**Kick-off: powered hip-assist walking exoskeleton**

Rehabilitation clinics want a hip exoskeleton for gait training, worn over clothes by one patient after another. The clinics own the devices, and their technicians repair them. We plan 120 a year.

**Wearers**
- Hip breadth 330 to 370 mm, waist 800 to 1,050 mm, thigh 500 to 600 mm round.
- It carries no body weight.

**Performance, at each hip**
- 12 N m peak at the joint, and 4 N m continuous at the thigh in any position, in both directions.
- 360°/s. Travel 105° forward and 25° back. The leg stays free to step 40° outward.
- Without power, the patient can still swing the leg.
- Two hours untethered at an average of 30 W.

**Size and mass**
- 3.4 kg worn.
- At most 650 mm wide at its largest setting, for doorways.
- At most 120 mm behind the back, so that patients can sit.

**Safety and environment**
- Medical electrical equipment rules apply. Patient or therapist can stop it from either side, and no single fault may keep it driving.
- Surfaces against the body stay at or below 43 °C in a 25 °C room.
- IP22. Expect sweat and daily wiping.
- A 150 N push on the thigh part at its forward end of travel must do no damage.

**Service**
- Worn parts, energy store and drives are changed with hand tools.

**Money**
- €4,500 a set for parts and assembly. Tooling for the whole product stays under €30,000.

**Our shop and suppliers**
- We mill, turn, weld, bend sheet and tube, sew, and assemble electronics. Regular suppliers offer castings, forgings, mouldings, composites, printing, springs, gears, grinding, heat treatment, stampings, extrusions and coatings.

---

## What the hips ask of the frame

I place the thigh cuff's middle 280 mm below the hip axis. Peak torque then presses the thigh with 12 / 0.28 = 43 N.

The frame starts behind the back, 174 mm behind and 105 mm above the hip axis. Two cases size it:

- **Peak assistance.** With the thigh 59° forward, the push acts 483 mm from the frame's axis: 42.9 N × 0.483 m = 20.7 N m.
- **Push against the forward stop.** At 125° the lever is 363 mm: 150 N × 0.363 m = 54 N m on one arm.

## Where the torque comes from

| Choice | At the brief's limits | Verdict |
|---|---|---|
| Motor straight on the hip | 12 / 1.7 = 7.1 of the chosen 8 mm motors; 57 mm of stack and 1.1 kg a side | too heavy |
| Same motor, 50:1 gear | rotor inertia felt at the leg is (50/8)² = 39 times that of 8:1 | leg doesn't swing freely |
| Motors at the back, cables to the hips | 400 N of cable pull on a 30 mm pulley radius, with sheath friction | poor free swing, more upkeep |
| **Flat motor and one 8:1 planetary stage at the hip** | 12.5 N m peak | chosen |
| Sideways hinge above the drive | the pod swings out with every side step | loses |
| **Sideways hinge below the drive** | only the thigh link moves, 0.23 kg | chosen |

There is no brake, so the leg can swing without power.

## A drive that nests in its motor

The bought motor has a 50 mm bore, and the gears sit inside it. Sun, planets and ring have 12, 36 and 84 teeth of module 0.5, so the ratio is 1 + 84/12 = 8. At an assumed 92% efficiency:

- Continuous: 0.75 × 8 × 0.92 = 5.5 N m.
- Peak: 1.7 × 8 × 0.92 = 12.5 N m.
- At 360°/s the rotor turns at 50.3 rad/s and induces 50.3 × 0.25 = 12.6 V, against 21.6 V from the pack. The winding's own drop comes on top, and its resistance has still to be had from the supplier.

Each sun mesh carries 1.7 N m / (3 × 3 mm) = 189 N. The usual spur-gear formula gives about 1,050 MPa of contact pressure, so sun and planets are case-hardened.

The cuff hangs inboard of the drive and tilts it. One crossed roller bearing, 25 × 41 × 8, takes radial load and tilt. With 150 N at the cuff, the stop takes 150 × 280.5/72 = 584 N and the bearing the remaining 434 N. These forces lie 99 and 9.5 mm inboard of the bearing's middle, so it also sees a tilt of 150 × 0.099 − 584 × 0.0095 = 9.3 N m. On its 32.7 mm roller circle that adds up to 434 + 2 × 9,300 / 32.7 = about 1,000 N, against a rating of 3.83 kN.

The controller keeps the hip between 30° back and 120° forward. Rubber-faced stops stand 5° beyond each limit. The front one is a block 66 to 78 mm from the axis under 5 mm of hard rubber.

## A frame that fits narrow and wide hips

A fixed frame would need several sizes in each clinic. Instead each arm slides 30 mm in a cross tube behind the back. The cushions then stand 319 to 379 mm apart.

The arm is a rounded tube, 25 × 14 × 1.5. In the plain tube 54 N m gives 54,400 / (2 × 278 × 1.5) = 65 MPa of shear. Acetal liners fill the cross tube's corners, so the shape takes the torque and the M5 clamp screw only keeps the setting. At least 73.5 mm of arm stays engaged.

In walking the hips push opposite ways, and the cross tube's middle sees up to 20.7 N m. As a closed 30 × 20 × 2 section it carries about 10 MPa; slit from end to end it would carry about 170 MPa. Between the slots for the clamp screws I therefore allow only two 8 mm cable holes. Two brackets take the torque to the box, beside the belt's screws.

## From crank to thigh

The crank ends in a knuckle inside a fork. The hinge turns 100° out and 40° in, and a 6 mm hardened pin runs in plastic bushes.

A 24 × 5 mm bar winds from the fork to the front of the thigh. Two 4 mm dowels carry the joint, and two M4 screws clamp it. A push of 150 N acts 155 mm below them, and they stand 17 mm apart; with its share of the push, a dowel sees about 1,410 N, or 1,410 / 12.6 = 112 MPa. The cuff is a 4 mm polypropylene plate with vents, foam and a strap. Three M4 screws hold it to the bar, with lock nuts on the outside.

## Pieces at 120 sets a year

The sixteen painted cover designs decide the tooling. At an assumed €6,000 a mould they would cost €96,000, over three times the allowance. They are sintered instead, which also permits handed parts and undercuts.

| Pieces | Material | Process, and what it asks |
|---|---|---|
| Box and pod covers, caps, panels | PA12 | sintered, filled, painted; 1.6 mm walls, 0.3 mm seams |
| Arms | aluminium 6061-T6 | tube bent at one radius, aged, drilled |
| Cross tube; brackets and bearing washers | 6063-T6; 6061-T6 | sawn and milled; laser-cut and drilled |
| Liners | acetal | milled in one set-up |
| Partition, cable guide and cable bushes; nut bars | PA12; mild steel | sintered; sawn, drilled, tapped |
| Pod plates, crank, fork, carrier plate | 7075-T6 | milled |
| Thigh bars | 7075-T6 | laser-cut, rolled, reamed |
| Drive base and cup; carrier and rotor hub | 6061-T6; 7075-T6 | turned, then milled |
| Sun, planets | 16MnCr5 | hobbed, hardened, ground |
| Ring gear | 42CrMo4 | turned, milled, broached |
| Hinge pin | stainless 420 | turned, hardened, ground |
| Cuff plate; lumbar plate | PP; ABS | cut flat, bent hot |
| Belt, vest, straps; cushions | fabric; foam | cut and shaped |
| Stop pads, seals | NBR | cut from sheet |
| Circuit boards; charge gauge's lens | FR4; acrylic | machine-placed and varnished; laser-cut |

Motors, bearings, bushes, battery, buttons, buckles, charger and fasteners are bought.

## Power, stopping and cables

Six cells in one flat row hold 21.6 V × 3.2 Ah = 69 Wh, or 2.3 h at 30 W. One row also keeps the box shallow.

Each pod has a latching, normally closed stop button. Both lie in one loop that acts on two switches in series, so either switch can cut the drives. A short across one button's wires still leaves that button dead, so before release each needs a second contact in a second loop, one loop to each switch. That adds two cores to each harness, whose six-way plugs are full. The room for larger buttons, plugs and cables has still to be worked out: the cable guide leaves only 0.2 mm beside the present cable.

No cable crosses a turning joint. Each harness runs inside its arm, and a hanging loop in the box gives the 30 mm of width travel.

## Keeping water and heat away

Top seams are lapped, panels stand over upstands with vents that face down, and the battery lid lies over a drained tub. Ten millimetres of foam over the hip pad and the arm's end separates warm metal from the wearer.

## Building and repairing it

1. Build each drive, and screw it to its pod plate.
2. Add crank, angle sensor, inner cover and arm. Plug the leads while the drive lies open, then close the shell.
3. Slide liners and arms into the cross tube, and screw its brackets to the box base.
4. Add the electronics, close the box, and fit the belt.
5. Pin on the thigh links, insert the battery and close the lid.

Cushions peel off to reach the screws. A thigh link comes off with one E-clip, and the battery lifts out under a lid with two screws and a latch.

## Check against the brief

| Target | Verdict |
|---|---|
| Hip breadth | met: 319 to 379 mm |
| Waist; thigh | met by strap length: 730 to 1,150; 440 to 680 mm |
| Peak 12 N m | 12.5 at the assumed 92%, but missed below 88%; to be tested |
| Continuous 4 N m | met by the motor's rating: 5.5, less under 0.7 for the link's weight; heat in the closed pod to be tested |
| 360°/s | not shown under load: back-EMF takes 12.6 of 21.6 V; the winding's drop, on a nearly empty pack too, is to be worked out |
| 105° forward, 25° back | met: 120 and 30 |
| Leg 40° outward | met: about 60, estimated |
| Free swing; 43 °C; IP22; sweat and wiping; medical equipment rules | to be tested |
| Two hours at 30 W | met with a new battery: 2.3 h; below 87% of its capacity it must be replaced |
| 3.4 kg worn | **missed**: about 3.9 |
| 650 mm wide | met: 573 at the widest |
| 120 mm behind the back | met: about 97 |
| Stops and single faults | a button on each side; **missed** if one shorts; fault behaviour to be tested |
| 150 N at the stop | to be tested |
| Hand tools | met for drives, battery, cushions, belt and cuff plate; a way to change the hinge's pressed bushes by hand is to be worked out |
| €4,500; €30,000 tooling | not costed: both need suppliers' prices before release; sintering and hot bending save moulds |

The second stop contacts and their loop are due before release; the model still lacks them. Other open points, and weak spots:

- **Mass.** Half of it, about 1.9 kg, is in the two arms with their pods. The drive cups and covers, with walls of 1.5 and 1.6 mm, have nothing to spare. Where little load passes, each drive base has a turned pocket 1.5 mm deep, and each pod plate six windows. Together they save only 0.03 kg, so the buyer must be asked about the 0.5 kg that is still too much.
- **Crank.** Its root fillet, at the knuckle, is the most loaded spot at 150 N. A plain 5 mm crank would see an estimated 420 MPa there against a yield near 500, and 500 / 420 = 1.2 is a thin margin for a part that moves a patient's leg. I want less than 500 / 1.5 = 333 MPa, so a ramp on the inner face thickens the root to 7 mm. Bending stress falls as the thickness grows, and twisting stress faster, which leaves at most about 420 × 5 / 7 = 300 MPa. Where the ramp begins, the 5 mm section sees about 180 MPa. At the front stop the ramp clears the cover's slot by 1 mm. The crank still needs a proof load.
- **Width slide.** Pushed at the pod it jams above a friction of 73.5 / (2 × 203) = 0.18 at the widest setting. It is moved at the arm's root, with the device taken off.
- **Inner cover.** Its free lower corner may touch the crank under an estimated 35 N. The hip pad keeps the wearer's hip off it, but a hand or a seat can still press there, so the corner needs a stiffer rib or more room beside the crank.
- **Repairs.** Rivets would have to be drilled out for a new cuff plate, so it has screws and lock nuts, which stand 7 mm off the bar. The pad's stitches are cut to reach the screws' heads. Parting a pod from its arm means drawing the harness's contacts from their plug.

design.py (build123d, millimetres) builds the pieces and their assembly, and ends with product, the parts list, where each made piece names the folder of its shop programs. Its other words: bodies: what moves as one, the first standing still; joins: how the copies of a body hold; joints: a tree, each at 0 in the pose drawn; stops: copies that meet at the end of a range; couples: gears, screws, belts and cables; cables: drawn only; order: each copy with the way it comes from, and how far; show: about six seconds of the product at work; stands: false if it is held, hung or bolted down; yearly: how many are made in a year; spec: the ratings, loads, sizes and flows of such a product; drives: what moves each axis; tools: tool points with their payload; tolerances: datums, sizes and fits that matter, by piece. Part 1 of 5:

FILE: design.py
"""Hip-assist walking exoskeleton: lumbar box, two arms, two hip drives, thigh links with cuffs, belt and vest.
x is forward, y the wearer's left, z up. Handed pieces are drawn for the right side and mirrored."""
import functools
import math

from build123d import *


# ---------------------------------------------------------------- skeleton
HIP_Z = 952  # hip axis above the floor, as worn
ARM_BACK, ARM_RISE = 174, 105  # the arms' root behind and above the hip axis
POD_Y = 184.5  # the pod's face under the arm, from the middle
CRANK_L = 100  # hip axis to abduction hinge
FLEXION, EXTENSION, OVERTRAVEL = 120, 30, 5
ABDUCTION, ADDUCTION = 100, 40  # of the free hinge; the leg can go 60 degrees out and 27 in before it meets a stop
WIDTH_TRAVEL, WIDTH_STEP = 30, 10  # a side

# ---------------------------------------------------------------- shop standards
WALL, SEAM = 1.6, 0.3  # of all covers
LIP_T, LIP_LAP = 1.2, 3  # of the lips behind their seams
LEAD = 0.3  # lead-in chamfer
SLIP, PRESS = 0.04, 0.02  # off a shaft that is bonded or centres; on one that is pressed
BEARING_FIT, JOURNAL_FIT = 0.01, 0.005  # off a bearing's pressed seat (N7) or on one in which it slides; on its journal (k5)
PIN_PLAY, PIN_SPARE = 0.02, 1  # on the reamer where a dowel slides in; depth under a dowel
LOW, HIGH = (Align.CENTER, Align.CENTER, Align.MIN), (Align.CENTER, Align.CENTER, Align.MAX)
CLEAR = {2.5: 2.9, 3: 3.4, 4: 4.5, 5: 5.5}
PITCH = {2.5: 0.45, 3: 0.5, 4: 0.7, 5: 0.8}
SUNK_HEAD = 2.24  # ISO 10642 head, in diameters
SELF_TAP, SELF_TAP_PILOT, SELF_TAP_CLEAR = 2.2, 1.7, 2.6
INSERT_L, INSERT_DEEP = 6, 8
BUTTON_WALL = 2

# ---------------------------------------------------------------- lumbar box; origin on the arms' axis, where it is split
BOX_TOP, BOX_BOTTOM, BOX_CROWN_R = 99, -65, 750
BOX_HALF_TOP, BOX_HALF_BOTTOM = 117, 113
BOX_REAR, BOX_LEAN, BOX_REAR_R = -43.5, 12.5, 480
BOX_FRONT, BOX_FRONT_R = 16, 340  # hollow toward the wearer
BOX_REAR_EDGE, BOX_FRONT_EDGE, BOX_TOP_EDGE, BOX_BOTTOM_EDGE = 22, 15, 5, 13
REAR = Plane((BOX_REAR, 0, 0), x_dir=(0, -1, 0), z_dir=(-math.cos(math.radians(BOX_LEAN)), 0, -math.sin(math.radians(BOX_LEAN))))
PANEL = dict(top=47, bottom=-45, half_top=83, half_bottom=78, radii=(17, 9))
PANEL_PROUD, PANEL_GAP, PANEL_RIB_Y = 4.5, 3, 33
PANEL_VENTS_Y, PANEL_VENT_W = (39, 56), 14
BORDER_W, BORDER_PROUD, BORDER_SUNK, BORDER_BREAK = 10, 2, 2, 14
PANEL_POSTS, PANEL_POST_FOOT, PANEL_LUG = [(s * 68, v) for s in (-1, 1) for v in (33, -31)], -9, (37, 14, 4.5)
GAUGE_W, GAUGE_H, GAUGE_R, GAUGE_AT, GAUGE_SUNK = 17, 74, 5, 3, 1.5
LENS_W, LENS_H, LENS_R, LENS_T = 11, 46, 2, 2
LID_REAR, LID_FRONT, LID_HALF, LID_CORNERS, LID_NOTCH, LID_T = -50, 12, 98, (14, 6), (24, 4.5), 2
TUB_DEEP, TUB_GROW, TUB_DRAIN, TUB_DRAINS_Y = 11, 1.3, (8, 3), (34, 95)  # under the lid
LID_SCREWS, LID_EAR_W, LID_EAR_Z, LID_SCREW_SEAT = [(15, s * 46) for s in (-1, 1)], 13, 90.5, 93  # in the front chamfer, behind the belt
LATCH_X, LATCH_T, LATCH_HALF, LATCH_TAB = -48.7, 1.2, 26, 18  # a leaf under the lid's rear edge, whose tab stands in the notch
LATCH_Z, LATCH_W, LATCH_BARB, LATCH_PLAY = 93, 14, 0.8, 0.5  # its square ledge
LID_RIB_T, LID_RIBS_Y = 2, (-LATCH_HALF - 1, LATCH_HALF + 1)
TONGUE, TONGUE_DEEP = 2, (2.2, 4)  # round caps and inserts: its width, and its faces below the skin
KEY_X, KEY_Y, KEY_SEAT = -40, 41, BOX_TOP - 2
KEY_TOWER, KEY_NECK, KEY_WALL = (15.5, 19.5), 10.5, 3.5  # the bore takes a 10 mm socket, 14.5 outside
GRILLE_W, GRILLE_TOP, GRILLE_BOTTOM, GRILLE_FACE, GRILLE_ROOT = 23, 64, -33, 118, 108
GRILLE_TONGUE = (GRILLE_ROOT + 1.5, GRILLE_ROOT + 3.5)
GRILLE_RIM, GRILLE_ROWS, GRILLE_PITCH, GRILLE_FIRST, GRILLE_SLOT = 3, 8, 5, 19, (5.5, 1.8)
BOX_SCREWS, BOX_SCREW_SEAT = [(s * y, z) for s in (-1, 1) for y, z in ((97, 47), (84, -53), (40, -53))], 4
BOX_SCREW_HOLE, BOX_SCREW_WELL = 3.6, 6.5  # ISO 273 coarse and DIN 974: the far screws stand 207 apart in two printed halves
SOCKET_SEAT, SOCKET_WALL = Plane((26, -109.5, -36), x_dir=(0, 0, 1), z_dir=(1, -1, 0)), 4  # on the right front corner

# inside the box
TUBE_H, TUBE_T, TUBE_WALL, TUBE_CORNER, TUBE_HALF = 30, 20, 2, 0.5, 113.5
LINER_FLOOR, LINER_H, LINER_PLAY = 0.9, 3.6, 0.1
HARNESS_D, HARNESS_R, HARNESS_LANE, HARNESS_LOOP_Z = 4.5, 14.5, (2.75, 7.5), -62.5  # its bends; where it lies in an arm's mouth; the foot of its loop
GUIDE, GUIDE_TOP, GUIDE_WAY, GUIDE_FLARE, GUIDE_PLAY = (13.4, 19), 12.6, 5, 0.7, 0.15
HARNESS_HOLE, HARNESS_HOLES = 8, [(s * HARNESS_LANE[0], s * (HARNESS_R - GUIDE[1] / 2)) for s in (1, -1)]  # in the cross tube's floor, right and left
TUBE_BUSH = dict(bore=5.6, flange=10, flange_t=1.5)
SADDLE_Z, SADDLE_W, SADDLE_BRIDGE, CABLE_TIE = (-31, -24), 4.5, 2, (2.5, 1)
CLAMP_Y, CLAMP_WASHER, NUT_BAR, KEY_WAY = 40, (5.3, 15, 1), (20, 10, 5), 6  # ISO 7093
CRADLE_Y = 30
BRACKET_Y, BRACKET_T, BRACKET_FRONT, BRACKET_REAR, BRACKET_TIP, BRACKET_PLAY = 63, 8, 14, -20, 10, 0.2
BRACKET_SCREWS_Z, BRACKET_TAPER_Z, BRACKET_END, BRACKET_SCREW_SEAT = (54, -42), (23, 36), 6, 18.5
PARTITION_X, PARTITION_T, PARTITION_HALF, PARTITION_Z, PARTITION_EARS = -11.3, 2, 57, (-33, 78), (76, 64)
PARTITION_SCREWS, PARTITION_WINDOWS = [(s * y, z) for s in (-1, 1) for y, z in ((48, -27), (70, 71))], [(4, 39, -24, 37), (19, 48, 46, 69)]
BATTERY, BATTERY_CORNER, BATTERY_Z = (20.4, 114, 73.5), 6, 19
BATTERY_NOSE, BATTERY_GRIP = (19, 22, 46), (14, 17, 14)  # the nose carries the plug, and a pocket for a finger
BATTERY_X, BATTERY_TOP = PARTITION_X + SEAM + BATTERY[0] / 2, BATTERY_Z + BATTERY[2]
COAMING_W, COAMING_H, GASKET_T, GASKET_SQUEEZE, GASKET_IN = 2, 9, 3, 1, 2
MAIN_BOARD, MAIN_BOARD_Z, MAIN_BOARD_STAND, BOARD_T, BOARD_HOLE = (104, 64), 10, 6, 1.6, 3.2
MAIN_BOARD_HOLES, PLUG_NOTCH_W = [(u * 47, v * 27) for u in (-1, 1) for v in (-1, 1)], 13

# ---------------------------------------------------------------- arms; origin as the box's
ARM_H, ARM_T, ARM_WALL, ARM_CORNER = 25, 14, 1.5, 5
ARM_BEND_R, ARM_DIP, ARM_KNEE = 42, 45, -34  # the knee lies over this x
ARM_MARK_Y, ARM_MARK_Z, ARM_MARK_D = 123, 5.5, 2.5  # a row of dimples shows the width that is set
ARM_START, ARM_DIP_L, ARM_PLUG_L = 10, 97, 4
GRIP_T, GRIP_TIGHT, ARM_CAP = 6, 0.3, (13, 0.5, 3)  # the harness's grip, and its oversize a side; a cover cap's head and depth
ARM_GAP = 0.5  # to the pod's cover
ARM_Y = POD_Y - ARM_GAP - ARM_T / 2
ARM_BOLTS_AT, ARM_HOLE, ARM_SPIGOT = (60, 87), 10, (7, 0.15, 1.2)  # from the knee; for key and cable; a spigot's hole, play and height
ARM_CABLE_AT, ARM_BUSH = sum(ARM_BOLTS_AT) / 2, dict(seat=9.5, bore=7.2, flange=12)
TUBE_FRONT = ARM_T / 2 + LINER_FLOOR + TUBE_WALL
TUBE_REAR = TUBE_FRONT - TUBE_T
TUBE_X = TUBE_FRONT - TUBE_T / 2

# ---------------------------------------------------------------- pod; origin on the hip axis in the face under the arm, y up, z outward
POD_TOP, POD_BOTTOM, POD_HALF, POD_SIDE_R = 74, -61, 67, 640
POD_INNER, POD_T, POD_SPLIT = -5, 67, 14.5
POD_CORNER, POD_OUTER_EDGE, POD_INNER_EDGE, POD_TOP_EDGE = 20, 16, 9, 7
POD_LINE = (0.6, 0.4)  # the seam line at the foot of the top's chamfer: width and depth
SLOT_W, SLOT_REAR, SLOT_FRONT = 8, -21, 62
FACE = dict(top=43, bottom=-39, half_top=46, half_bottom=41, radii=(13, 7))
FACE_PROUD, FACE_GAP, RING_W, RING_PROUD, RING_SUNK = 5, 2, 5, 2, 4
FACE_POSTS, FACE_LUG, FACE_VENTS_X = [(s * 33, v) for s in (-1, 1) for v in (31, -29)], (8, 3.5), (-18, 0, 18)
CAP_HALF, CAP_OUT, CAP_CORNER = 58, 58, 11
HUMP_REAR, HUMP_FRONT, HUMP_W, HUMP_H, HUMP_SLOPE = -25, 56, 39, 7, 6
BUTTON_X, BUTTON_Z = 17, 30
HIP_PAD_D, HIP_PAD_T = 50, 10
HIP_CUSHION_ON_ARM, HIP_CUSHION_R = (62, 90), 18  # from the knee, and round those two points
COVER_RIB_T, COVER_RIB_TOP, COVER_RIB_PITCH, COVER_POCKET = 1.2, 6, 20, 2
RAIL_Y, RAIL_W, RAIL_SCREW_X, RAIL_PEG_X, RAIL_PEG_D, RAIL_TAP = 32.5, 7, 6.5, 13, 3, (7.5, 9)  # on the pod plate, for the sensor board
SENSOR_STEM, SENSOR_HEAD = 14, (34, 10)

# ---------------------------------------------------------------- hip drive, in the pod's coordinates
MODULE, SUN_TEETH, PLANET_TEETH, RING_TEETH, SHIFT, BACKLASH = 0.5, 12, 36, 84, 0.4, 0.03
RING_ADDENDUM = 0.8  # in modules; the ring's tips are short, to clear the planets' root fillets
RATIO = 1 + RING_TEETH / SUN_TEETH
PLANET_R, PLANET_ANGLES = MODULE * (SUN_TEETH + PLANET_TEETH) / 2, (90, 210, 330)
PLATE_Z, PLATE_T, POST_D, POST_Z, ARM_POST_D, SPOKE_W, WEB_EDGE = 15, 3, 8, 5.5, 14, 13, 7
BUMPER_D, BUMPER_BORE, BUMPER_T, BUMPER_REACH = 12, POST_D - 0.5, 8, 53  # the rear stop
STOP_REACH, STOP_PAD_T = (66, 78), 5  # the front stop's block, along the crank; the rubber between the two
CROSS_ROLLER, CROSS_ROLLER_Z, NIP = (25, 41, 8), 16.5, 0.15  # both rings stand so far proud, to be clamped even when 0.1 narrow
FRONT_BEARING, FRONT_BEARING_Z, SUN_NOSE_Z = (4, 9, 4), 26.5, 21  # 684; the sun's nose finds it before the magnets reach the stator
REAR_BEARING, WAVE_WASHER, CUP_SHOULDER = (8, 16, 5), (12.8, 15.6, 0.2, 0.9), 54  # 688; bore, outside, sheet and working height
REAR_BEARING_Z = CUP_SHOULDER - WAVE_WASHER[3] - REAR_BEARING[2]
NEEDLE_BEARING, PLANET_PIN_L = (4, 8, 8), 16  # HK0408
PLANET_W, PLANET_FLOAT, SHIM_D, SHIM_T = 8.4, 0.2, 12, 0.5  # the shims bear on the planet's faces, clear of the needle cup
GEAR_Z, GEAR_W = 31, 9
GEAR_TOP = GEAR_Z + GEAR_W
CARRIER_FACE, CARRIER_TOP = (GEAR_Z + (GEAR_W + s * (PLANET_W + PLANET_FLOAT + 2 * SHIM_T)) / 2 for s in (-1, 1))
DRIVE_D, PILOT_D, DRIVE_SCREW_R = 95, 56, 43.5
BASE_Z, CUP_Z, CUP_BORE, CUP_D, CUP_FLANGE = PLATE_Z + PLATE_T, 20.5, 80, 83, 5
CUP_FLOOR, CUP_FLOOR_T, CUP_BOSS_D, CUP_TOP = 47, 1.5, 31, 55
PLATE_SCREW_ANGLES, CUP_SCREW_ANGLES = range(30, 390, 60), (60, 180, 300)
LUG_W, LUG_ROOT_R, LUG_FILLET = 8, 42, 4  # the flanges of base and cup are cut back between their screws
PLATE_WINDOW_D, PLATE_WINDOW_R, PLATE_WINDOW_ANGLES = 12, 36, (-12, 12, 180, 240, 288, 312)
BASE_POCKET = (38, 1.5)  # in the drive base's floor, round its hub: outer radius and depth
LEAD_ANGLE, LEAD_NOTCH, LEAD_D, LEAD_R, LEAD_SEAL = 240, (5, 5), 3, 10, (5.8, 4)
WASHER_T, WASHER_D, WASHER_BORE, WASHER_SCREW_R, WASHER_SCREWS, WASHER_TAP = 2, PILOT_D - 0.4, 35, 24.3, 8, (5, 6.5)
RING_D, EAR_W, EAR_H, EAR_R, EAR_RELIEF, KEYWAY_DEEP = 47, 6, 3, 24.8, (24, 1.3), 3.2
STATOR, STATOR_Z, STATOR_SLOTS = (50, 72, 8), 31.5, 24
ROTOR, ROTOR_Z, ROTOR_POLES, MAGNET_T = (76, 79, 12.5), 30.5, 28, 1.6
HUB_Z, HUB_T, HUB_END, HUB_HOLES = 44, 1.5, 55.5, (6, 23, 18)
SUN_SHANK, SUN_END, SUN_PIN, HUB_SLOT = 5, 51, (2, 10), (10.2, 2.05)
SUN_SEAT_END, SUN_RELIEF = 47, 0.01  # the press ends short of the rear bearing; under it the shank only pilots, and leaves the journal its size
CARRIER_D, CARRIER_POST_D, CARRIER_POST_R, CARRIER_TAP = 39, 7, 15, (6, 7.5)
CARRIER_PLATE_D, CARRIER_PLATE_BORE, CARRIER_PLATE_T = 48, 8.2, 3  # it runs 0.3 over the ring gear, and keeps the grease in
CRANK_SCREW_R, CRANK_SCREWS, CRANK_TAP, DOWEL, DOWEL_IN = 9, 6, (9, 10.5), (3, 8), 4.5
MAGNET, MAGNET_SEAT, CRANK_MAGNET_IN = (6, 2.5), 6.1, 2
DRIVER_D, DRIVER_SCREW_R, DRIVER_SCREW_ANGLES, SPACER = 66, 12, (30, 150, 270), (3.2, 6, 3)
DRIVER_Z, DRIVER_EARS = CUP_TOP + SPACER[2], ((42, 46.5), (16, 43))  # the ears hold the plugs out beyond the cup

# ---------------------------------------------------------------- thigh link; origin on the abduction hinge, y up, z outward
CRANK_T, CRANK_Z, CRANK_W, CRANK_HUB_D, CRANK_BOSS_D, CRANK_TAPER = 5, 8.5, 22, 32, 30, (80, 92)
KNUCKLE_R, KNUCKLE_W, KNUCKLE_BACK, FORK_W, FORK_SHOULDER = 6, 18, 6.5, 38, -8
KNUCKLE_FILLET = 2  # between the knuckle's back and the crank's inner face
KNUCKLE_RAMP = (7, 2)  # thickens the crank's root on that face: length and height
HINGE_Z = CRANK_Z + CRANK_T - KNUCKLE_R
BUSH, BUSH_FLANGE = (6, 8, 8), (12, 1)
FORK_GAP = KNUCKLE_W + 2 * BUSH_FLANGE[1] + 0.2
FORK_FLOOR = KNUCKLE_R * math.tan(math.radians(ABDUCTION / 2))  # its edge stops on the crank's face
PIN_HEAD, CLIP_GROOVE, CLIP_T = (9, 1.5), 5, 0.7
FORK_TAIL_T, FORK_TAIL_END, FORK_TAIL_R = 5, -37, 3
LAP_X, LAP_Y, LAP_DOWEL = 6.5, (-20.5, -31.5), (4, 8)  # screws on one diagonal, dowels on the other
LAP_PLAY, LAP_POSITION = 0.03, 0.02  # on the reamer of the bar's dowel holes; the zone in which each dowel hole of fork and bar lies
BAR_W, BAR_T, BAR_TOP, BAR_KNEE, BAR_SLOPE, BAR_KNEE_R, BAR_THROAT_R, BAR_END_R = 24, 5, -15, -72, 35, 30, 6, 6
BAR_ROLL_X, BAR_ROLL_R, BAR_WRAP = 15, 87, 111
BAR_SLOT_W, BAR_SLOT_L, BAR_SLOT_Y, BAR_SLOT_WRAP = 9, 27, -50, 16
CUFF_SCREW_WRAPS = (62, 83, 104)  # a slot lies between each two
CUFF_NUT = (7, 5)  # across its flats, and height
CUFF_PLATE_T, CUFF_PLATE_WRAP, CUFF_PLATE_Y = 4, 100, (-239, -122)
CUFF_VENT_D, CUFF_VENTS = 18, [(0, -137), (15.5, -137), (38, -138), (0, -160), (0, -200), (0, -224), (15.5, -224)]  # degrees to each side, and height
CUFF_PAD_T, CUFF_PAD_WRAP, CUFF_PAD_Y = 5, 112, (-158, -115)
CUFF_TONGUE_WRAP, CUFF_TONGUE_END = 74, -244  # the pad between the strap's slots
CUFF_CORNER, CUFF_PAD_CORNER, CUFF_STRAP_CORNER = 16, 14, 12
CUFF_STRAP_T, CUFF_STRAP_Y, CUFF_OVAL = 2, (-228, -160), 30
CUFF_SLOT, CUFF_BAR, HOOK_TAPE = (5, 73), 12, (30, 50, 2)  # thighs of 440 to 680 round

# ---------------------------------------------------------------- belt and vest; flat patterns start at the spine, x to the right, y up
BELT_T, BELT_H, BELT_TOP = 4, 140, 1148
BELT_HALF, BELT_FRONT, BELT_GAP, BELT_CORNER = 159, 93, 210, 25  # waists of 730 to 1150 round
SPINE_R, WING, BELT_REAR_R, BELT_FRONT_R = 120, 17, 50, 82
BELT_SCREWS, BELT_COLLAR, BELT_WASHER = [(56, z) for z in (-49, -121)], 9, (4.3, 16, 1.2)  # on each wing
LUMBAR_T, LUMBAR_HALF, LUMBAR_Y, CUSHION_T = 3, 118, (-138, -32), 10
CUSHION_HALF, SIDE_CUSHION_X = 20, (80, 116)
LUMBAR_VENTS_X, LUMBAR_VENTS_Y = (86, 109), [(-127, -103), (-97, -73), (-67, -43)]  # under the side cushions
VEST_T, VEST_LAP, YOKE_X, YOKE_Z = 4, 28, -163, 1360
SHOULDER_AT, SHOULDER_SLOPE, SHOULDER_R, CHEST_R = (80, 62), 20, 98, 138
BLADE_AT, BLADE_LEAN, BACK_BEND_R = (80, -52), 11, 60
VEST_NECK = [(0, 67), (24, 71), (47, 87), (63, 113), (78, 152), (98, 195), (118, 245)]
VEST_ARMHOLE = [(99, -20), (102, 30), (119, 74), (143, 117), (165, 158), (179, 200), (185, 235)]
VEST_OPENING = [(0, -22), (30, -25), (50, -36), (58, -55)]
VEST_CHEST_END, VEST_WAIST = ((40, 1275), (86, 1265)), (56, 121)  # the straps' ends: y and z on the chest; x on the belt's wing
WEB_T, WEB_GAP, WEB_JOG, CHEST_Z = 1.2, 0.1, 30, 1347
WAIST_WEB = dict(sewn=75, free=130, tail=150)  # lengths, the last two from the buckle's end
VEST_WEB, VEST_LOOP = dict(sewn=38, free=37, tail=80), dict(sewn=38, tail=42)
FRONT_BUCKLE_AT = (59, 1220)
WAIST_BUCKLE = dict(strap=50, w=57, h=10, length=80, socket=57, slot=3.5, bar=5, wall=1.8, ring=9)
CHEST_BUCKLE = dict(strap=25, w=31, h=8, length=54, socket=37, slot=2.8, bar=3.5, wall=1.4, ring=6)

# ---------------------------------------------------------------- sockets on the boards: x, y, and the turn of the mouth from +y
MAIN_SOCKETS = dict(right=(-25, -21, 180), left=(25, -21, 180), battery=(0, 31, 0), power=(28, 31, 0), mode=(-28, 31, 0), charge=(51, -12, -90))
DRIVER_SOCKETS = dict(harness=(0, 45.5, 0), sensor=(-15, 45.5, 0), stop=(15, 45.5, 0))  # on the underside
MOTOR_SOCKET_R, SENSOR_SOCKET = 42, (0, 21, 0)  # on the undersides
MICRO_FIT_PEG, XT30_PINS = [(0, -4.6, 3)], [(s * 2.5, -13.1, 1.9) for s in (-1, 1)]  # from the mouth, and their holes

# ---------------------------------------------------------------- bought switches, socket and charger
STOP_BUTTON = dict(barrel=12, head=14, head_h=1.5, button=9, travel=1.5, thread=12, depth=18, tabs=(-2.5, 2.5), tab_l=5, nut=14)
KEY_BUTTON = dict(barrel=8, head=9.5, head_h=1, button=5.5, travel=1, thread=9, depth=13, tabs=(-1.5, 1.5), tab_l=4, nut=10, flat=3.5)
SOCKET = dict(neck=8, thread=8, tail=6.5, length=13, flange=10, flange_h=2, mouth=6, deep=10, pin=2, nut=13, nut_h=4)  # for a 5.5 x 2.1 barrel plug
BARREL_PLUG_L, CHARGER, CHARGER_TAILS, MAINS_PLUG_L = 22, (120, 30, 44), (12, 32), 42
CHARGER_AT, MAINS_PLUG_AT = Location((-154, -228, CHARGER[2] / 2), -15), Location((-445, -70, 7), 200)  # on the floor


# ================================================================ shared shapes
def polar(r, degrees):
    return r * math.cos(math.radians(degrees)), r * math.sin(math.radians(degrees))


def shield(top, bottom, half_top, half_bottom, radii, grow=0):
    """A trapezium with round corners, the outline of the raised panels."""
    with BuildSketch(mode=Mode.PRIVATE) as outline:
        Polygon((-half_bottom - grow, bottom - grow), (half_bottom + grow, bottom - grow), (half_top + grow, top + grow), (-half_top - grow, top + grow), align=None)
        fillet(outline.vertices().group_by(Axis.Y)[-1], radii[0] + grow)
        fillet(outline.vertices().group_by(Axis.Y)[0], radii[1] + grow)
    return outline.sketch


def oblong(x0, x1, y0, y1, radius=0):
    with BuildSketch(mode=Mode.PRIVATE) as outline:
        with Locations(((x0 + x1) / 2, (y0 + y1) / 2)):
            if 2 * radius >= min(x1 - x0, y1 - y0):
                SlotOverall(max(x1 - x0, y1 - y0), min(x1 - x0, y1 - y0), rotation=90 * (y1 - y0 > x1 - x0))
            elif radius:
                RectangleRounded(x1 - x0, y1 - y0, radius)
            else:
                Rectangle(x1 - x0, y1 - y0)
    return outline.sketch


def block(xs, ys, zs):
    return Solid.make_box(*(abs(b - a) for a, b in (xs, ys, zs)), Plane((min(xs), min(ys), min(zs))))


def prism(outline, plane, start, end):
    """The outline, laid on the plane and drawn from start to end along its normal."""
    return Part([Solid.extrude(plane.offset(start) * face, plane.z_dir * (end - start)) for face in outline.faces()])


def rod(plane, u, v, d, start, end):
    return Solid.make_cylinder(d / 2, end - start, Plane(plane.from_local_coords((u, v, start)), x_dir=plane.x_dir, z_dir=plane.z_dir))


def chamfered(profile):
    """The corners (r, z) of a turned profile; a third number breaks that corner."""
    points = []
    for before, corner, after in zip(profile[-1:] + profile[:-1], profile, profile[1:] + profile[:1]):
        for other in (before, after) if len(corner) > 2 else ():
            step = corner[2] / math.dist(corner[:2], other[:2])
            points.append((corner[0] + (other[0] - corner[0]) * step, corner[1] + (other[1] - corner[1]) * step))
        points += [corner] * (len(corner) == 2)
    return points


def turned(profile):
    with BuildPart(mode=Mode.PRIVATE) as body:
        with BuildSketch(Plane.XZ):
            Polygon(*chamfered(profile), align=None)
        revolve(axis=Axis.Z)
    return body.part


def sleeve(bore, outside, length, z=0):
    return turned([(bore / 2, z), (outside / 2, z), (outside / 2, z + length), (bore / 2, z + length)])


def tap_hole(d, thread, drill):
    """A blind tapped hole, down from z = 0."""
    core = (d - PITCH[d]) / 2
    return turned([(0, 0), (d / 2, 0), (d / 2, -thread), (core, -thread), (core, -drill), (0, -drill - core * math.tan(math.radians(20)))])


def sunk_hole(d, depth):
    """A countersunk clearance hole, down from z = 0."""
    head, hole = SUNK_HEAD * d / 2, CLEAR[d] / 2
    return turned([(0, 0), (head, 0), (hole, hole - head), (hole, -depth), (0, -depth)])


def pin_hole(d, depth):
    """A reamed hole with its lead-in, down from z = 0."""
    return turned([(0, 0), (d / 2 + LEAD, 0), (d / 2, -LEAD), (d / 2, -depth), (0, -depth)])


def down(x, y, z):
    """A place on a face that looks toward -z."""
    return Location((x, y, z), (180, 0, 0))


def gear_outline(teeth, shift, root, tip, play, foot=0):
    """Involute teeth of 20 degrees, one centred on x; root and tip in modules from the shifted pitch circle. The hob leaves a foot at the root."""
    pitch, alpha = MODULE * teeth / 2, math.radians(20)
    base, low, high = pitch * math.cos(alpha), pitch + (shift - root) * MODULE, pitch + (shift + tip) * MODULE
    involute = lambda a: math.tan(a) - a
    half = lambda r: math.degrees((MODULE * (math.pi / 2 + 2 * shift * math.tan(alpha)) - play) / (2 * pitch) + foot * (r == low) / r + involute(alpha) - involute(math.acos(min(base / r, 1))))
    radii = [low + (high - low) * k / 5 for k in range(6)]
    with BuildSketch(mode=Mode.PRIVATE) as outline:
        with BuildLine() as tooth:
            Spline([polar(r, -half(r)) for r in radii])
            ThreePointArc(polar(high, -half(high)), (high, 0), polar(high, half(high)))
            Spline([polar(r, half(r)) for r in radii[::-1]])
            ThreePointArc(polar(low, half(low)), polar(low, 180 / teeth), polar(low, 360 / teeth - half(low)))
            add([edge.rotate(Axis.Z, 360 * k / teeth) for k in range(1, teeth) for edge in tooth.edges()])
        make_face()
    return outline.sketch


def mirrored(shape, about):
    with BuildPart() as other:
        add(shape.mirror(about))
    return other.part


def allowance(angle, radius, t):
    return math.radians(abs(angle)) * (radius + t / 2)


def bend_turn(angle, radius, t):
    """The turn of a bend that starts on x = 0, about its axis; a positive angle folds up."""
    axis_z = radius + t if angle > 0 else -radius
    return lambda part: Pos(0, 0, axis_z) * Rot(0, -angle * part, 0) * Pos(0, 0, -axis_z)


def beyond_bends(t, bends):
    """Where the flat pattern lies after these bends. A bend is (start point, heading across it, angle, inner radius)."""
    place = Location()
    for point, heading, angle, radius in bends:
        start = Location((*point, 0), (0, 0, heading))
        place = place * start * bend_turn(angle, radius, t)(1) * Pos(-allowance(angle, radius, t), 0, 0) * start.inverse()
    return place


def folded(flat, t, bends):
    """A flat pattern of thickness t, rolled along its bends one after the other."""
    def between(faces, x0, x1):
        window = Face.make_rect(x1 - x0, 4000, Plane(((x0 + x1) / 2, 0, 0)))
        return [f for face in faces if (common := face.intersect(window)) for f in common.faces() if f.area > 0.01]

    def section(face, x):
        ys = [v.Y for v in face.intersect(Edge.make_line((x, -2000), (x, 2000))).vertices()]
        return Wire.make_polygon([(0, min(ys), 0), (0, max(ys), 0), (0, max(ys), t), (0, min(ys), t)])

    rest, solids = flat.faces(), []
    for k, (point, heading, angle, radius) in enumerate(bends):
        start = Location((*point, 0), (0, 0, heading))
        place, length, turn = beyond_bends(t, bends[:k]) * start, allowance(angle, radius, t), bend_turn(angle, radius, t)
        rest = [start.inverse() * face for face in rest]
        solids += [place * Solid.extrude(face, (0, 0, t)) for face in between(rest, -2000, 0)]
        for zone in between(rest, 0, length):
            box = zone.bounding_box()
            if abs(zone.area - length * box.size.Y) < 0.01:
                axis = Axis((0, 0, radius + t if angle > 0 else -radius), (0, -math.copysign(1, angle), 0))
                solids.append(place * Solid.revolve(Face(section(zone, length / 2)), abs(angle), axis))
            else:
                parts = [(box.min.X + box.size.X * i / 16) / length for i in range(17)]
                solids.append(place * Solid.make_loft([turn(p) * section(zone, min(max(p * length, box.min.X + 1e-6), box.max.X - 1e-6)) for p in parts]))
        rest = [start * face for face in between(rest, length, 2000)]
    solids += [beyond_bends(t, bends) * Solid.extrude(face, (0, 0, t)) for face in rest]
    return solids[0].fuse(*solids[1:], tol=1e-3).clean().solid() if solids[1:] else solids[0]


def bend_toward(frame, t, bends, point, normal, radius, plane_at=None):
    """The next bend, near this point of the flat, after which the sheet faces along normal; with plane_at it is slid until the sheet lies on that point."""
    now, normal = Plane(frame * beyond_bends(t, bends)), Vector(normal).normalized()
    heading, angle = math.degrees(math.atan2(normal.dot(now.y_dir), normal.dot(now.x_dir))), -math.degrees(math.acos(normal.dot(now.z_dir)))
    if heading > 0 > point[1]:  # going down the flat, a hollow bend
        heading, angle = heading - 180, -angle
    if plane_at:
        off = ((frame * beyond_bends(t, [*bends, (point, heading, angle, radius)])).position - plane_at).dot(normal)
        point = tuple(a + b for a, b in zip(point, polar(off / math.sin(math.radians(angle)), heading)))
    return point, heading, angle, radius


def in_a_row(t, runs, start=0):
    """Bends across a strip, from (straight before it, angle, inner radius), and the x at which the last one ends."""
    bends = []
    for straight, angle, radius in runs:
        bends.append(((start + straight, 0), 0, angle, radius))
        start += straight + allowance(angle, radius, t)
    return bends, start


def socket_holes(place, holes):
    return [Location(place[:2], place[2]) * Pos(x, y) * Circle(d / 2, mode=Mode.PRIVATE) for x, y, d in holes]


def sharp(outline):
    """The corners of a sketch at which its edges aren't tangent."""
    ends = [(edge @ t, edge % t) for edge in outline.edges() for t in (0, 1)]
    return [v for v in outline.vertices() if abs(Vector.dot(*[way for at, way in ends if (at - Vector(v)).length < 0.001])) < 0.999]


def across(shape, t):
    """The edges that run through the thickness."""
    return shape.edges().filter_by(lambda e: abs(e.length - t) < 0.01)


def both_ways(half):
    """The whole of a piece whose right half is given."""
    return half.fuse(half.mirror(Plane.YZ)).clean()


# ================================================================ lumbar box
def under_rear(offset):
    """All that lies within the rear face, moved out by offset."""
    return Solid.make_cylinder(BOX_REAR_R + offset, 400, Plane(REAR.from_local_coords((0, -200, -BOX_REAR_R)), x_dir=-REAR.z_dir, z_dir=REAR.y_dir))


def on_rear(outline, low, high):
    """The outline on the curved rear face, from low to high above it."""
    return (prism(outline, REAR, -30, 10) & under_rear(high)) - under_rear(low)


def on_crown(outline, low, high):
    crown = lambda offset: Solid.make_cylinder(BOX_CROWN_R + offset, 200, Plane((-100, 0, BOX_TOP - BOX_CROWN_R), x_dir=(0, 0, -1), z_dir=(1, 0, 0)))
    return (prism(outline, Plane.XY, BOX_TOP - 30, BOX_TOP + 10) & crown(high)) - crown(low)


def lid_outline(grow=0, front=LID_FRONT):
    with BuildSketch(mode=Mode.PRIVATE) as outline:
        add(oblong(LID_REAR - 10, front + grow, -LID_HALF - grow, LID_HALF + grow))
        with Locations((LID_REAR + BOX_REAR_R, 0)):
            Circle(BOX_REAR_R + grow, mode=Mode.INTERSECT)
        fillet(outline.vertices().group_by(Axis.X)[0], LID_CORNERS[0] + grow)
        fillet(outline.vertices().group_by(Axis.X)[-1], LID_CORNERS[1] + grow)
    return outline.sketch


def tub_outline(grow=0):
    """It runs on to the front wall."""
    return lid_outline(TUB_GROW + grow, 60)


def battery_outline(grow=0):
    """The pack and its nose, from above."""
    (t, w, _), (nose, nose_w, _) = BATTERY, BATTERY_NOSE
    with BuildSketch(mode=Mode.PRIVATE) as outline:
        add(oblong(BATTERY_X - t / 2 - grow, BATTERY_X + t / 2 + grow, -w / 2 - grow, w / 2 + grow, BATTERY_CORNER + grow))
        add(oblong(BATTERY_X - t / 2 - nose - grow, BATTERY_X, -nose_w / 2 - grow, nose_w / 2 + grow, 4 + grow))
    return outline.sketch


def grille_outline(grow=0):
    return oblong(-GRILLE_W / 2 - grow, GRILLE_W / 2 + grow, GRILLE_BOTTOM - grow, GRILLE_TOP + grow, GRILLE_W)


BOX_ENDS = [Plane.XZ, Plane((0, 0, 0), x_dir=(-1, 0, 0), z_dir=(0, 1, 0))]  # right, left


@functools.cache
def box_skin(inset=0):
    with BuildPart(mode=Mode.PRIVATE) as skin:
        with BuildSketch(Plane.YZ):
            Polygon((inset - BOX_HALF_BOTTOM, BOX_BOTTOM - 10), (BOX_HALF_BOTTOM - inset, BOX_BOTTOM - 10), (BOX_HALF_TOP - inset, BOX_TOP + 1),
                    (inset - BOX_HALF_TOP, BOX_TOP + 1), align=None)
            with Locations((0, BOX_TOP - BOX_CROWN_R)):
                Circle(BOX_CROWN_R - inset, mode=Mode.INTERSECT)
        extrude(amount=80, both=True)
        add(under_rear(-inset), mode=Mode.INTERSECT)
        split(bisect_by=Plane((0, 0, BOX_BOTTOM), z_dir=REAR.y_dir).offset(inset), keep=Keep.TOP)
        with Locations((BOX_FRONT + BOX_FRONT_R, 0, 0)):
            Cylinder(BOX_FRONT_R + inset, 400, mode=Mode.SUBTRACT)
        upright = lambda: skin.edges().filter_by(lambda e: e.bounding_box().size.Z > BOX_TOP).sort_by(Axis.X)
        fillet(upright()[:2], BOX_REAR_EDGE - inset)
        fillet(upright()[-2:], BOX_FRONT_EDGE - inset)
        chamfer(skin.faces().sort_by(Axis.Z)[-1].edges(), BOX_TOP_EDGE - 0.6 * inset)
        fillet(skin.faces().sort_by(Axis.Z)[0].edges(), BOX_BOTTOM_EDGE - inset)
    return skin.part


@functools.cache
def box_case():
    """Shell and base before they are parted, with the lid's opening and the grooves that trap the end inserts."""
    with BuildPart(mode=Mode.PRIVATE) as room:
        add(box_skin(WALL))
        add([prism(grille_outline(TONGUE + WALL), end, GRILLE_ROOT, GRILLE_FACE) for end in BOX_ENDS], mode=Mode.SUBTRACT)
        add(on_rear(shield(**PANEL, grow=PANEL_GAP + BORDER_W + WALL), -BORDER_SUNK - WALL, 1), mode=Mode.SUBTRACT)  # ledge under the border
    with BuildPart(mode=Mode.PRIVATE) as case:
        add(box_skin())
        add(room.part, mode=Mode.SUBTRACT)
        add(prism(lid_outline(SEAM), Plane.XY, BOX_TOP - 15, BOX_TOP + 1), mode=Mode.SUBTRACT)
        for end in BOX_ENDS:
            add(prism(grille_outline(SEAM), end, GRILLE_ROOT - 1, GRILLE_FACE + 1), mode=Mode.SUBTRACT)
            add(prism(grille_outline(TONGUE + SEAM), end, GRILLE_TONGUE[0] - SEAM, GRILLE_TONGUE[1] + SEAM), mode=Mode.SUBTRACT)
    return case.part


def panel_vents():
    """They pass the lower run of the panel's rim and of the upstand, and so face down."""
    with BuildSketch(mode=Mode.PRIVATE) as vents:
        with Locations(*[(s * u, PANEL["bottom"] + 1.5) for s in (-1, 1) for u in PANEL_VENTS_Y]):
            Rectangle(PANEL_VENT_W, 5)
    return vents.sketch


def make_box_shell():
    with BuildPart() as shell:
        add(box_case())
        split(bisect_by=Plane.YZ.offset(-SEAM), keep=Keep.BOTTOM)
        for y, z in BOX_SCREWS:  # posts for the inserts
            add(rod(Plane.YZ, y, z, 9, -70, 0) & box_skin(WALL / 2))
            add(rod(Plane.YZ, y, z, 4, -INSERT_DEEP, 0), mode=Mode.SUBTRACT)
        add(on_rear(shield(**PANEL, grow=PANEL_GAP + BORDER_W + SEAM), -BORDER_SUNK, 2), mode=Mode.SUBTRACT)
        add(on_rear(shield(**PANEL, grow=-WALL - SEAM), -BORDER_SUNK - WALL, LIP_LAP - 1))  # an upstand inside the panel's rim keeps the rain out
        add(on_rear(shield(**PANEL, grow=-WALL - SEAM - LIP_T), -BORDER_SUNK - WALL - 1, LIP_LAP), mode=Mode.SUBTRACT)
        add(on_rear(panel_vents(), -1, LIP_LAP), mode=Mode.SUBTRACT)
        for u, v in PANEL_POSTS:  # lugs for the panel
            length, w, t = PANEL_LUG
            lug = oblong(*sorted((u - math.copysign(5, u), u + math.copysign(length - 5, u))), v - w / 2, v + w / 2, 4)
            add(prism(lug, REAR, PANEL_POST_FOOT - t, PANEL_POST_FOOT) & under_rear(-BORDER_SUNK - 0.5) & box_skin(WALL / 2))
            add(rod(REAR, u, v, SELF_TAP_CLEAR, -20, 0), mode=Mode.SUBTRACT)
    return shell.part


def belt_screw_places():
    """On the belt's inner face, in the box's coordinates, z toward the box."""
    right = [Pos(ARM_BACK, 0, -HIP_Z - ARM_RISE) * WING_FRAME * Pos(x, y) for x, y in BELT_SCREWS]
    return right + [mirror_place(place, Plane.XZ) for place in right]


BRACKET_SCREWS = [(s * BRACKET_Y, z) for s in (-1, 1) for z in BRACKET_SCREWS_Z]


def battery_tub():
    """Lies under the lid and drains to the front. The pack goes in through its coaming, and the keys stand on its towers."""
    floor, wall, lip = -TUB_DEEP - WALL, LID_REAR - TUB_GROW - 0.5, LATCH_X - LATCH_PLAY
    with BuildPart(mode=Mode.PRIVATE) as tub:
        add(on_crown(tub_outline(WALL), floor, -WALL / 3))
        add(box_skin(WALL / 2), mode=Mode.INTERSECT)
        add([on_crown(tub_outline(), -TUB_DEEP, 1), on_crown(oblong(-100, 0, -120, 120), -WALL - SEAM, 1)], mode=Mode.SUBTRACT)
        add(prism(battery_outline(SEAM + COAMING_W), Plane.XY, BATTERY_TOP - COAMING_H, BATTERY_TOP))
        add(prism(battery_outline(SEAM), Plane.XY, BATTERY_Z, BOX_TOP), mode=Mode.SUBTRACT)
        with BuildSketch(Plane.XZ):  # the keeper: the latch's ledge goes under it
            Polygon((wall, LATCH_Z), (lip, LATCH_Z), (lip, LATCH_Z + 1.5), (lip - 1, LATCH_Z + 3.5), (wall, LATCH_Z + 3.5), align=None)
        extrude(amount=LATCH_W / 2, both=True)
        for y in (-KEY_Y, KEY_Y):  # a flat in the hole keeps the key from turning
            add([rod(Plane.XY, KEY_X, y, KEY_TOWER[1], BOX_TOP + floor - 1, KEY_SEAT - 2), rod(Plane.XY, KEY_X, y, KEY_NECK, KEY_SEAT - 2, KEY_SEAT)])
            hole = rod(Plane.XY, KEY_X, y, KEY_BUTTON["barrel"] + 0.3, BATTERY_Z, BOX_TOP) & block((-100, KEY_X + KEY_BUTTON["flat"] + 0.15), (-100, 100), (0, BOX_TOP))
            add([rod(Plane.XY, KEY_X, y, KEY_TOWER[0], BATTERY_Z, KEY_SEAT - KEY_WALL), hole], mode=Mode.SUBTRACT)
    return tub.part

def make_box_base():
    """The half toward the wearer."""
    battery_front, battery_half, well_top = BATTERY_X + BATTERY[0] / 2 + SEAM, BATTERY[1] / 2 + SEAM, BATTERY_TOP - COAMING_H + 1
    with BuildPart(mode=Mode.PRIVATE) as ribs:
        for s in (-1, 1):
            add(block((PARTITION_X, 40), (s * CRADLE_Y - 1.5, s * CRADLE_Y + 1.5), (-BATTERY_Z, BATTERY_Z)))  # carries the battery over the cross tube
            for z in BRACKET_SCREWS_Z:  # a bracket's feet stand on these
                add(block((BRACKET_FRONT, 40), (s * BRACKET_Y - 6, s * BRACKET_Y + 6), (z + math.copysign(BRACKET_END, z), z - math.copysign(20, z))))
            add(block((BATTERY_X - 5, 40), (s * battery_half, s * (battery_half + WALL)), (BATTERY_Z + 8, well_top)))  # these guide the pack
            add(block((battery_front, 40), (s * CRADLE_Y - 1, s * CRADLE_Y + 1), (BATTERY_Z, well_top)))
        add([rod(Plane.YZ, y, z, 9, PARTITION_X, 40) for y, z in PARTITION_SCREWS])
        add([rod(Plane.YZ, y, z, 10, 0, 40) for y, z in BOX_SCREWS])
        for x, y in LID_SCREWS:  # a boss for the insert, and the walls round the lid's ear
            half = LID_EAR_W / 2 + SEAM + WALL
            add([block((x - 4.5, 40), (y - 4.5, y + 4.5), (LID_EAR_Z - INSERT_DEEP - WALL, LID_EAR_Z)),
                 block((LID_FRONT + SEAM, 40), (y - half, y + half), (LID_EAR_Z - WALL, BOX_TOP))])
        add(block((PARTITION_X - 1, TUBE_FRONT + SEAM), (-TUBE_HALF, TUBE_HALF), (-TUBE_H / 2 - SEAM, TUBE_H / 2 + SEAM)), mode=Mode.SUBTRACT)
        add(box_skin(WALL / 2), mode=Mode.INTERSECT)
    with BuildPart(mode=Mode.PRIVATE) as lips:  # behind the seam, from the end inserts up to the tub
        over_inserts = lambda x0: block((x0, 2), (-200, 200), (GRILLE_TOP + TONGUE + WALL + SEAM, BOX_TOP))
        add([over_inserts(-LIP_LAP) & box_skin(WALL + SEAM), over_inserts(0) & box_skin(WALL / 2)])
        add([box_skin(WALL + SEAM + LIP_T), prism(tub_outline(), Plane.XY, 0, BOX_TOP)], mode=Mode.SUBTRACT)
    with BuildPart() as base:
        add(box_case())
        split(bisect_by=Plane.YZ, keep=Keep.TOP)
        add([ribs.part, battery_tub(), lips.part])
        for y in [s * y for s in (-1, 1) for y in TUB_DRAINS_Y]:  # the tub's drains
            add(on_crown(oblong(LID_FRONT, 60, y - TUB_DRAIN[0] / 2, y + TUB_DRAIN[0] / 2), -TUB_DEEP, TUB_DRAIN[1] - TUB_DEEP), mode=Mode.SUBTRACT)
        for x, y in LID_SCREWS:
            add(block((LID_FRONT - SEAM, 40), (y - LID_EAR_W / 2 - SEAM, y + LID_EAR_W / 2 + SEAM), (LID_EAR_Z, BOX_TOP)), mode=Mode.SUBTRACT)
            add(rod(Plane.XY, x, y, 4, LID_EAR_Z - INSERT_DEEP, LID_EAR_Z), mode=Mode.SUBTRACT)
        for place in belt_screw_places():  # pads that the belt lies on; the lumbar plate is screwed down on their collars
            add([rod(Plane(place), 0, 0, 15, BELT_T, BELT_T + 10), rod(Plane(place), 0, 0, BELT_COLLAR, 0, BELT_T)])
            add(rod(Plane(place), 0, 0, 5, 0, INSERT_DEEP), mode=Mode.SUBTRACT)
        add([rod(Plane.YZ, y, z, 4, PARTITION_X, PARTITION_X + INSERT_DEEP) for y, z in PARTITION_SCREWS], mode=Mode.SUBTRACT)
        for y, z in BRACKET_SCREWS:
            add([rod(Plane.YZ, y, z, CLEAR[4], BRACKET_FRONT, 40), rod(Plane.YZ, y, z, 8.2, BRACKET_SCREW_SEAT, 40)], mode=Mode.SUBTRACT)
        for y, z in BOX_SCREWS:
            add([rod(Plane.YZ, y, z, BOX_SCREW_HOLE, -1, 40), rod(Plane.YZ, y, z, BOX_SCREW_WELL, BOX_SCREW_SEAT, 40)], mode=Mode.SUBTRACT)
        add([prism(slot, Plane.YZ, TUBE_FRONT, 40) for slot in clamp_slots(KEY_WAY, KEY_WAY / 2)], mode=Mode.SUBTRACT)  # a key reaches each clamp screw here
        add(rod(SOCKET_SEAT, 0, 0, SOCKET["nut"] + 3, -SOCKET_WALL, 1) & box_skin(WALL / 2))  # flat seats of the charge socket and its nut
        add(rod(SOCKET_SEAT, 0, 0, SOCKET["flange"] + 1.5, -SOCKET_WALL, 0))
        add(rod(SOCKET_SEAT, 0, 0, SOCKET["neck"] + 0.3, -SOCKET_WALL - 1, 1), mode=Mode.SUBTRACT)
    return base.part


def make_box_lid():
    """The battery's hatch: two screws hold its front edge, and a latch its rear one. Its underside is."""
    foot, land, (notch_w, notch_deep) = 0.4 - TUB_DEEP, BATTERY_TOP + GASKET_T - GASKET_SQUEEZE, LID_NOTCH
    with BuildPart(mode=Mode.PRIVATE) as ribs:  # from the latch's ends to the front; they pass over coaming, gasket and pack
        add([on_crown(oblong(LATCH_X, BATTERY_X + BATTERY[0] / 2, y - LID_RIB_T / 2, y + LID_RIB_T / 2), foot, -1) for y in LID_RIBS_Y])
        add(prism(battery_outline(2 * SEAM + COAMING_W), Plane.XY, BATTERY_Z, land), mode=Mode.SUBTRACT)
    with BuildPart(mode=Mode.PRIVATE) as latch:  # a nail pushes the tab forward; the leaf then bends by 0.5%
        add(on_crown(oblong(LATCH_X, LATCH_X + LATCH_T, -LATCH_HALF, LATCH_HALF), foot, -LID_T - 2 * SEAM))
        add(on_crown(oblong(LATCH_X, LATCH_X + LATCH_T, -LATCH_TAB / 2, LATCH_TAB / 2), -LID_T - 1, 0))
        with BuildSketch(Plane.XZ):  # square on top, and 20 degrees to go on
            tip = LATCH_X - LATCH_PLAY - LATCH_BARB
            Polygon((LATCH_X, LATCH_Z), (tip, LATCH_Z), (tip, LATCH_Z - 0.8), (LATCH_X, LATCH_Z - 4.4), align=None)
        extrude(amount=LATCH_W / 2, both=True)
    with BuildPart() as lid:
        add(on_crown(lid_outline() - lid_outline(-LIP_T), foot, -1))  # a skirt, open to the front
        split(bisect_by=Plane.YZ.offset(LID_FRONT - LID_CORNERS[1]), keep=Keep.BOTTOM)
        add(block((-100, 0), (-LATCH_HALF, LATCH_HALF), (0, BOX_TOP)), mode=Mode.SUBTRACT)
        add([rod(Plane.XY, KEY_X, y, KEY_TOWER[1] + 2, BATTERY_Z, BOX_TOP) for y in (-KEY_Y, KEY_Y)], mode=Mode.SUBTRACT)
        add(on_crown(lid_outline(), -LID_T, 0))
        add(prism(gasket_outline(), Plane.XY, land, BOX_TOP) & on_crown(lid_outline(), -TUB_DEEP, -1))
        add(prism(oblong(LID_REAR - notch_deep, LID_REAR + notch_deep, -notch_w / 2, notch_w / 2, 2), Plane.XY, BATTERY_Z, BOX_TOP + 1), mode=Mode.SUBTRACT)
        add([rod(Plane.XY, KEY_X, y, KEY_NECK + 2 * SEAM, BATTERY_Z, BOX_TOP + 1) for y in (-KEY_Y, KEY_Y)], mode=Mode.SUBTRACT)
        add([ribs.part, latch.part])
        for x, y in LID_SCREWS:  # the ears lie flush in the box's chamfer
            ys = y - LID_EAR_W / 2, y + LID_EAR_W / 2
            add([block((LID_FRONT, 40), ys, (LID_EAR_Z, BOX_TOP)) & box_skin(), block((LID_FRONT - 2, LID_FRONT), ys, (land, land + 2))])
            add([rod(Plane.XY, x, y, CLEAR[3], BATTERY_Z, BOX_TOP), prism(oblong(x - 3.1, 40, y - 3.1, y + 3.1, 3.1), Plane.XY, LID_SCREW_SEAT, BOX_TOP)], mode=Mode.SUBTRACT)
    return lid.part


def gasket_outline():
    with BuildSketch(mode=Mode.PRIVATE) as outline:
        add(battery_outline(SEAM + COAMING_W))
        add(battery_outline(-GASKET_IN), mode=Mode.SUBTRACT)
        fillet(sharp(outline), 1)
    return outline.sketch


def make_lid_gasket():
    """Soft microcellular polyurethane, 15 kPa as squeezed: it seals on the coaming, holds the pack down, and lifts the lid with 18 N."""
    with BuildPart() as gasket:
        extrude(gasket_outline(), amount=GASKET_T)
    return gasket.part


def panel_tab():
    """The panel's tongue at the bottom, where the border is broken."""
    top, bottom = PANEL["bottom"] + 1, PANEL["bottom"] - PANEL_GAP - BORDER_W + 0.5
    with BuildSketch(mode=Mode.PRIVATE) as tab:
        Polygon((-2 * BORDER_BREAK, top), (-BORDER_BREAK, bottom), (BORDER_BREAK, bottom), (2 * BORDER_BREAK, top), align=None)
    return tab.sketch


def make_panel_border():
    with BuildPart() as border:
        add(on_rear(shield(**PANEL, grow=PANEL_GAP + BORDER_W), -BORDER_SUNK, BORDER_PROUD))
        crest = border.faces().sort_by(SortBy.AREA)[-2:].sort_by(Axis.X)[0]
        chamfer(crest.edges(), BORDER_PROUD - 0.2)
        add(prism(shield(**PANEL, grow=PANEL_GAP), REAR, -30, 10), mode=Mode.SUBTRACT)
        with BuildSketch(REAR):
            add(panel_tab())
            offset(amount=0.7, kind=Kind.INTERSECTION)
        extrude(amount=30, both=True, mode=Mode.SUBTRACT)
    return border.part


def gauge_outline(w, h, r):
    return oblong(-w / 2, w / 2, GAUGE_AT - h / 2, GAUGE_AT + h / 2, r)


GAUGE_FLOOR = PANEL_PROUD - GAUGE_SUNK - 1


def make_rear_panel():
    with BuildPart() as panel:
        add(on_rear(shield(**PANEL), SEAM - BORDER_SUNK, PANEL_PROUD))
        fillet(panel.faces().sort_by(SortBy.AREA)[-2:].sort_by(Axis.X)[0].edges(), 1.5)
        add(on_rear(shield(**PANEL, grow=-WALL), -BORDER_SUNK, PANEL_PROUD - WALL), mode=Mode.SUBTRACT)
        add(on_rear(panel_vents(), -BORDER_SUNK, 1.5), mode=Mode.SUBTRACT)
        add(on_rear(panel_tab(), SEAM - BORDER_SUNK, 1))
        for u in (-PANEL_RIB_Y, PANEL_RIB_Y):  # ribs across the gap
            add(on_rear(oblong(u - 1, u + 1, PANEL["top"] - 1, PANEL["top"] + PANEL_GAP - SEAM), -0.8, BORDER_PROUD))
        for u, v in PANEL_POSTS:
            add(rod(REAR, u, v, 6, PANEL_POST_FOOT, 10) & under_rear(PANEL_PROUD - 1))
            add(rod(REAR, u, v, SELF_TAP_PILOT, PANEL_POST_FOOT, PANEL_POST_FOOT + 7.1), mode=Mode.SUBTRACT)
        add(prism(gauge_outline(GAUGE_W + 4, GAUGE_H + 4, GAUGE_R + 2), REAR, GAUGE_FLOOR - 1.5, PANEL_PROUD - 1))
        add(prism(gauge_outline(GAUGE_W + 2 * SEAM, GAUGE_H + 2 * SEAM, GAUGE_R + SEAM), REAR, GAUGE_FLOOR, 10), mode=Mode.SUBTRACT)
        add(prism(gauge_outline(LENS_W - 3, LENS_H - 3, 1), REAR, -5, 10), mode=Mode.SUBTRACT)  # the gauge's lamps shine through here
    return panel.part


def make_gauge_bezel():
    with BuildPart() as bezel:
        extrude(gauge_outline(GAUGE_W, GAUGE_H, GAUGE_R), amount=LENS_T + 1)
        chamfer(bezel.edges().group_by(Axis.Z)[-1], 0.6)
        add(prism(gauge_outline(LENS_W + 0.4, LENS_H + 0.4, LENS_R + 0.2), Plane.XY, -1, 5), mode=Mode.SUBTRACT)
    return bezel.part


def make_gauge_lens():
    with BuildPart() as lens:
        extrude(gauge_outline(LENS_W, LENS_H, LENS_R), amount=LENS_T)
    return lens.part


def make_end_insert():
    """The bezel round an arm's root, with a grille that vents the box."""
    field = GRILLE_FACE - 1
    with BuildPart() as insert:
        add(prism(grille_outline(), Plane.XY, GRILLE_ROOT, GRILLE_FACE))
        fillet(insert.edges().group_by(Axis.Z)[-1], 2)
        add(prism(grille_outline(TONGUE), Plane.XY, *GRILLE_TONGUE))
        add(prism(grille_outline(-GRILLE_RIM), Plane.XY, field, GRILLE_FACE), mode=Mode.SUBTRACT)
        tube_w, tube_h = TUBE_T / 2 + 0.4, TUBE_H / 2 + SEAM
        above, below = (grille_outline(-WALL) & oblong(-GRILLE_W, GRILLE_W, *ys) for ys in ((GRILLE_FIRST - GRILLE_SLOT[1] / 2, GRILLE_TOP), (GRILLE_BOTTOM, -tube_h - WALL)))
        add([prism(above, Plane.XY, GRILLE_ROOT + LIP_T, field - WALL), prism(below, Plane.XY, GRILLE_ROOT, field - WALL)], mode=Mode.SUBTRACT)
        add(rod(Plane.XY, 0, GRILLE_TOP - GRILLE_W / 2 + 4, 9, GRILLE_ROOT, field - WALL), mode=Mode.SUBTRACT)  # air passes over a baffle; rain runs back out
        add(block((-tube_w, tube_w), (-tube_h, tube_h), (GRILLE_ROOT, TUBE_HALF + SEAM)), mode=Mode.SUBTRACT)  # takes the cross tube's end, and keeps the liners in
        add(prism(oblong(-ARM_T / 2 - 0.7, ARM_T / 2 + 0.7, -ARM_H / 2 - 0.7, ARM_H / 2 + 0.7, ARM_CORNER + 0.7), Plane.XY, GRILLE_ROOT, GRILLE_FACE), mode=Mode.SUBTRACT)
        with BuildSketch(Plane.XY.offset(field)):
            with Locations((0, GRILLE_FIRST + GRILLE_PITCH * (GRILLE_ROWS - 1) / 2)):
                with GridLocations(7, GRILLE_PITCH, 2, GRILLE_ROWS):
                    SlotOverall(*GRILLE_SLOT)
        extrude(amount=-WALL, mode=Mode.SUBTRACT)
    return insert.part


MAIN_BOARD_PLANE = Plane((PARTITION_X - PARTITION_T - MAIN_BOARD_STAND, 0, MAIN_BOARD_Z), x_dir=(0, -1, 0), z_dir=(-1, 0, 0))

HARNESS_PLUG_H = 7.4
SADDLES = [(MAIN_BOARD_PLANE.origin.X - BOARD_T - HARNESS_PLUG_H / 2, -MAIN_SOCKETS[side][0], sum(SADDLE_Z) / 2) for side in ("right", "left")]  # on the harnesses' axes
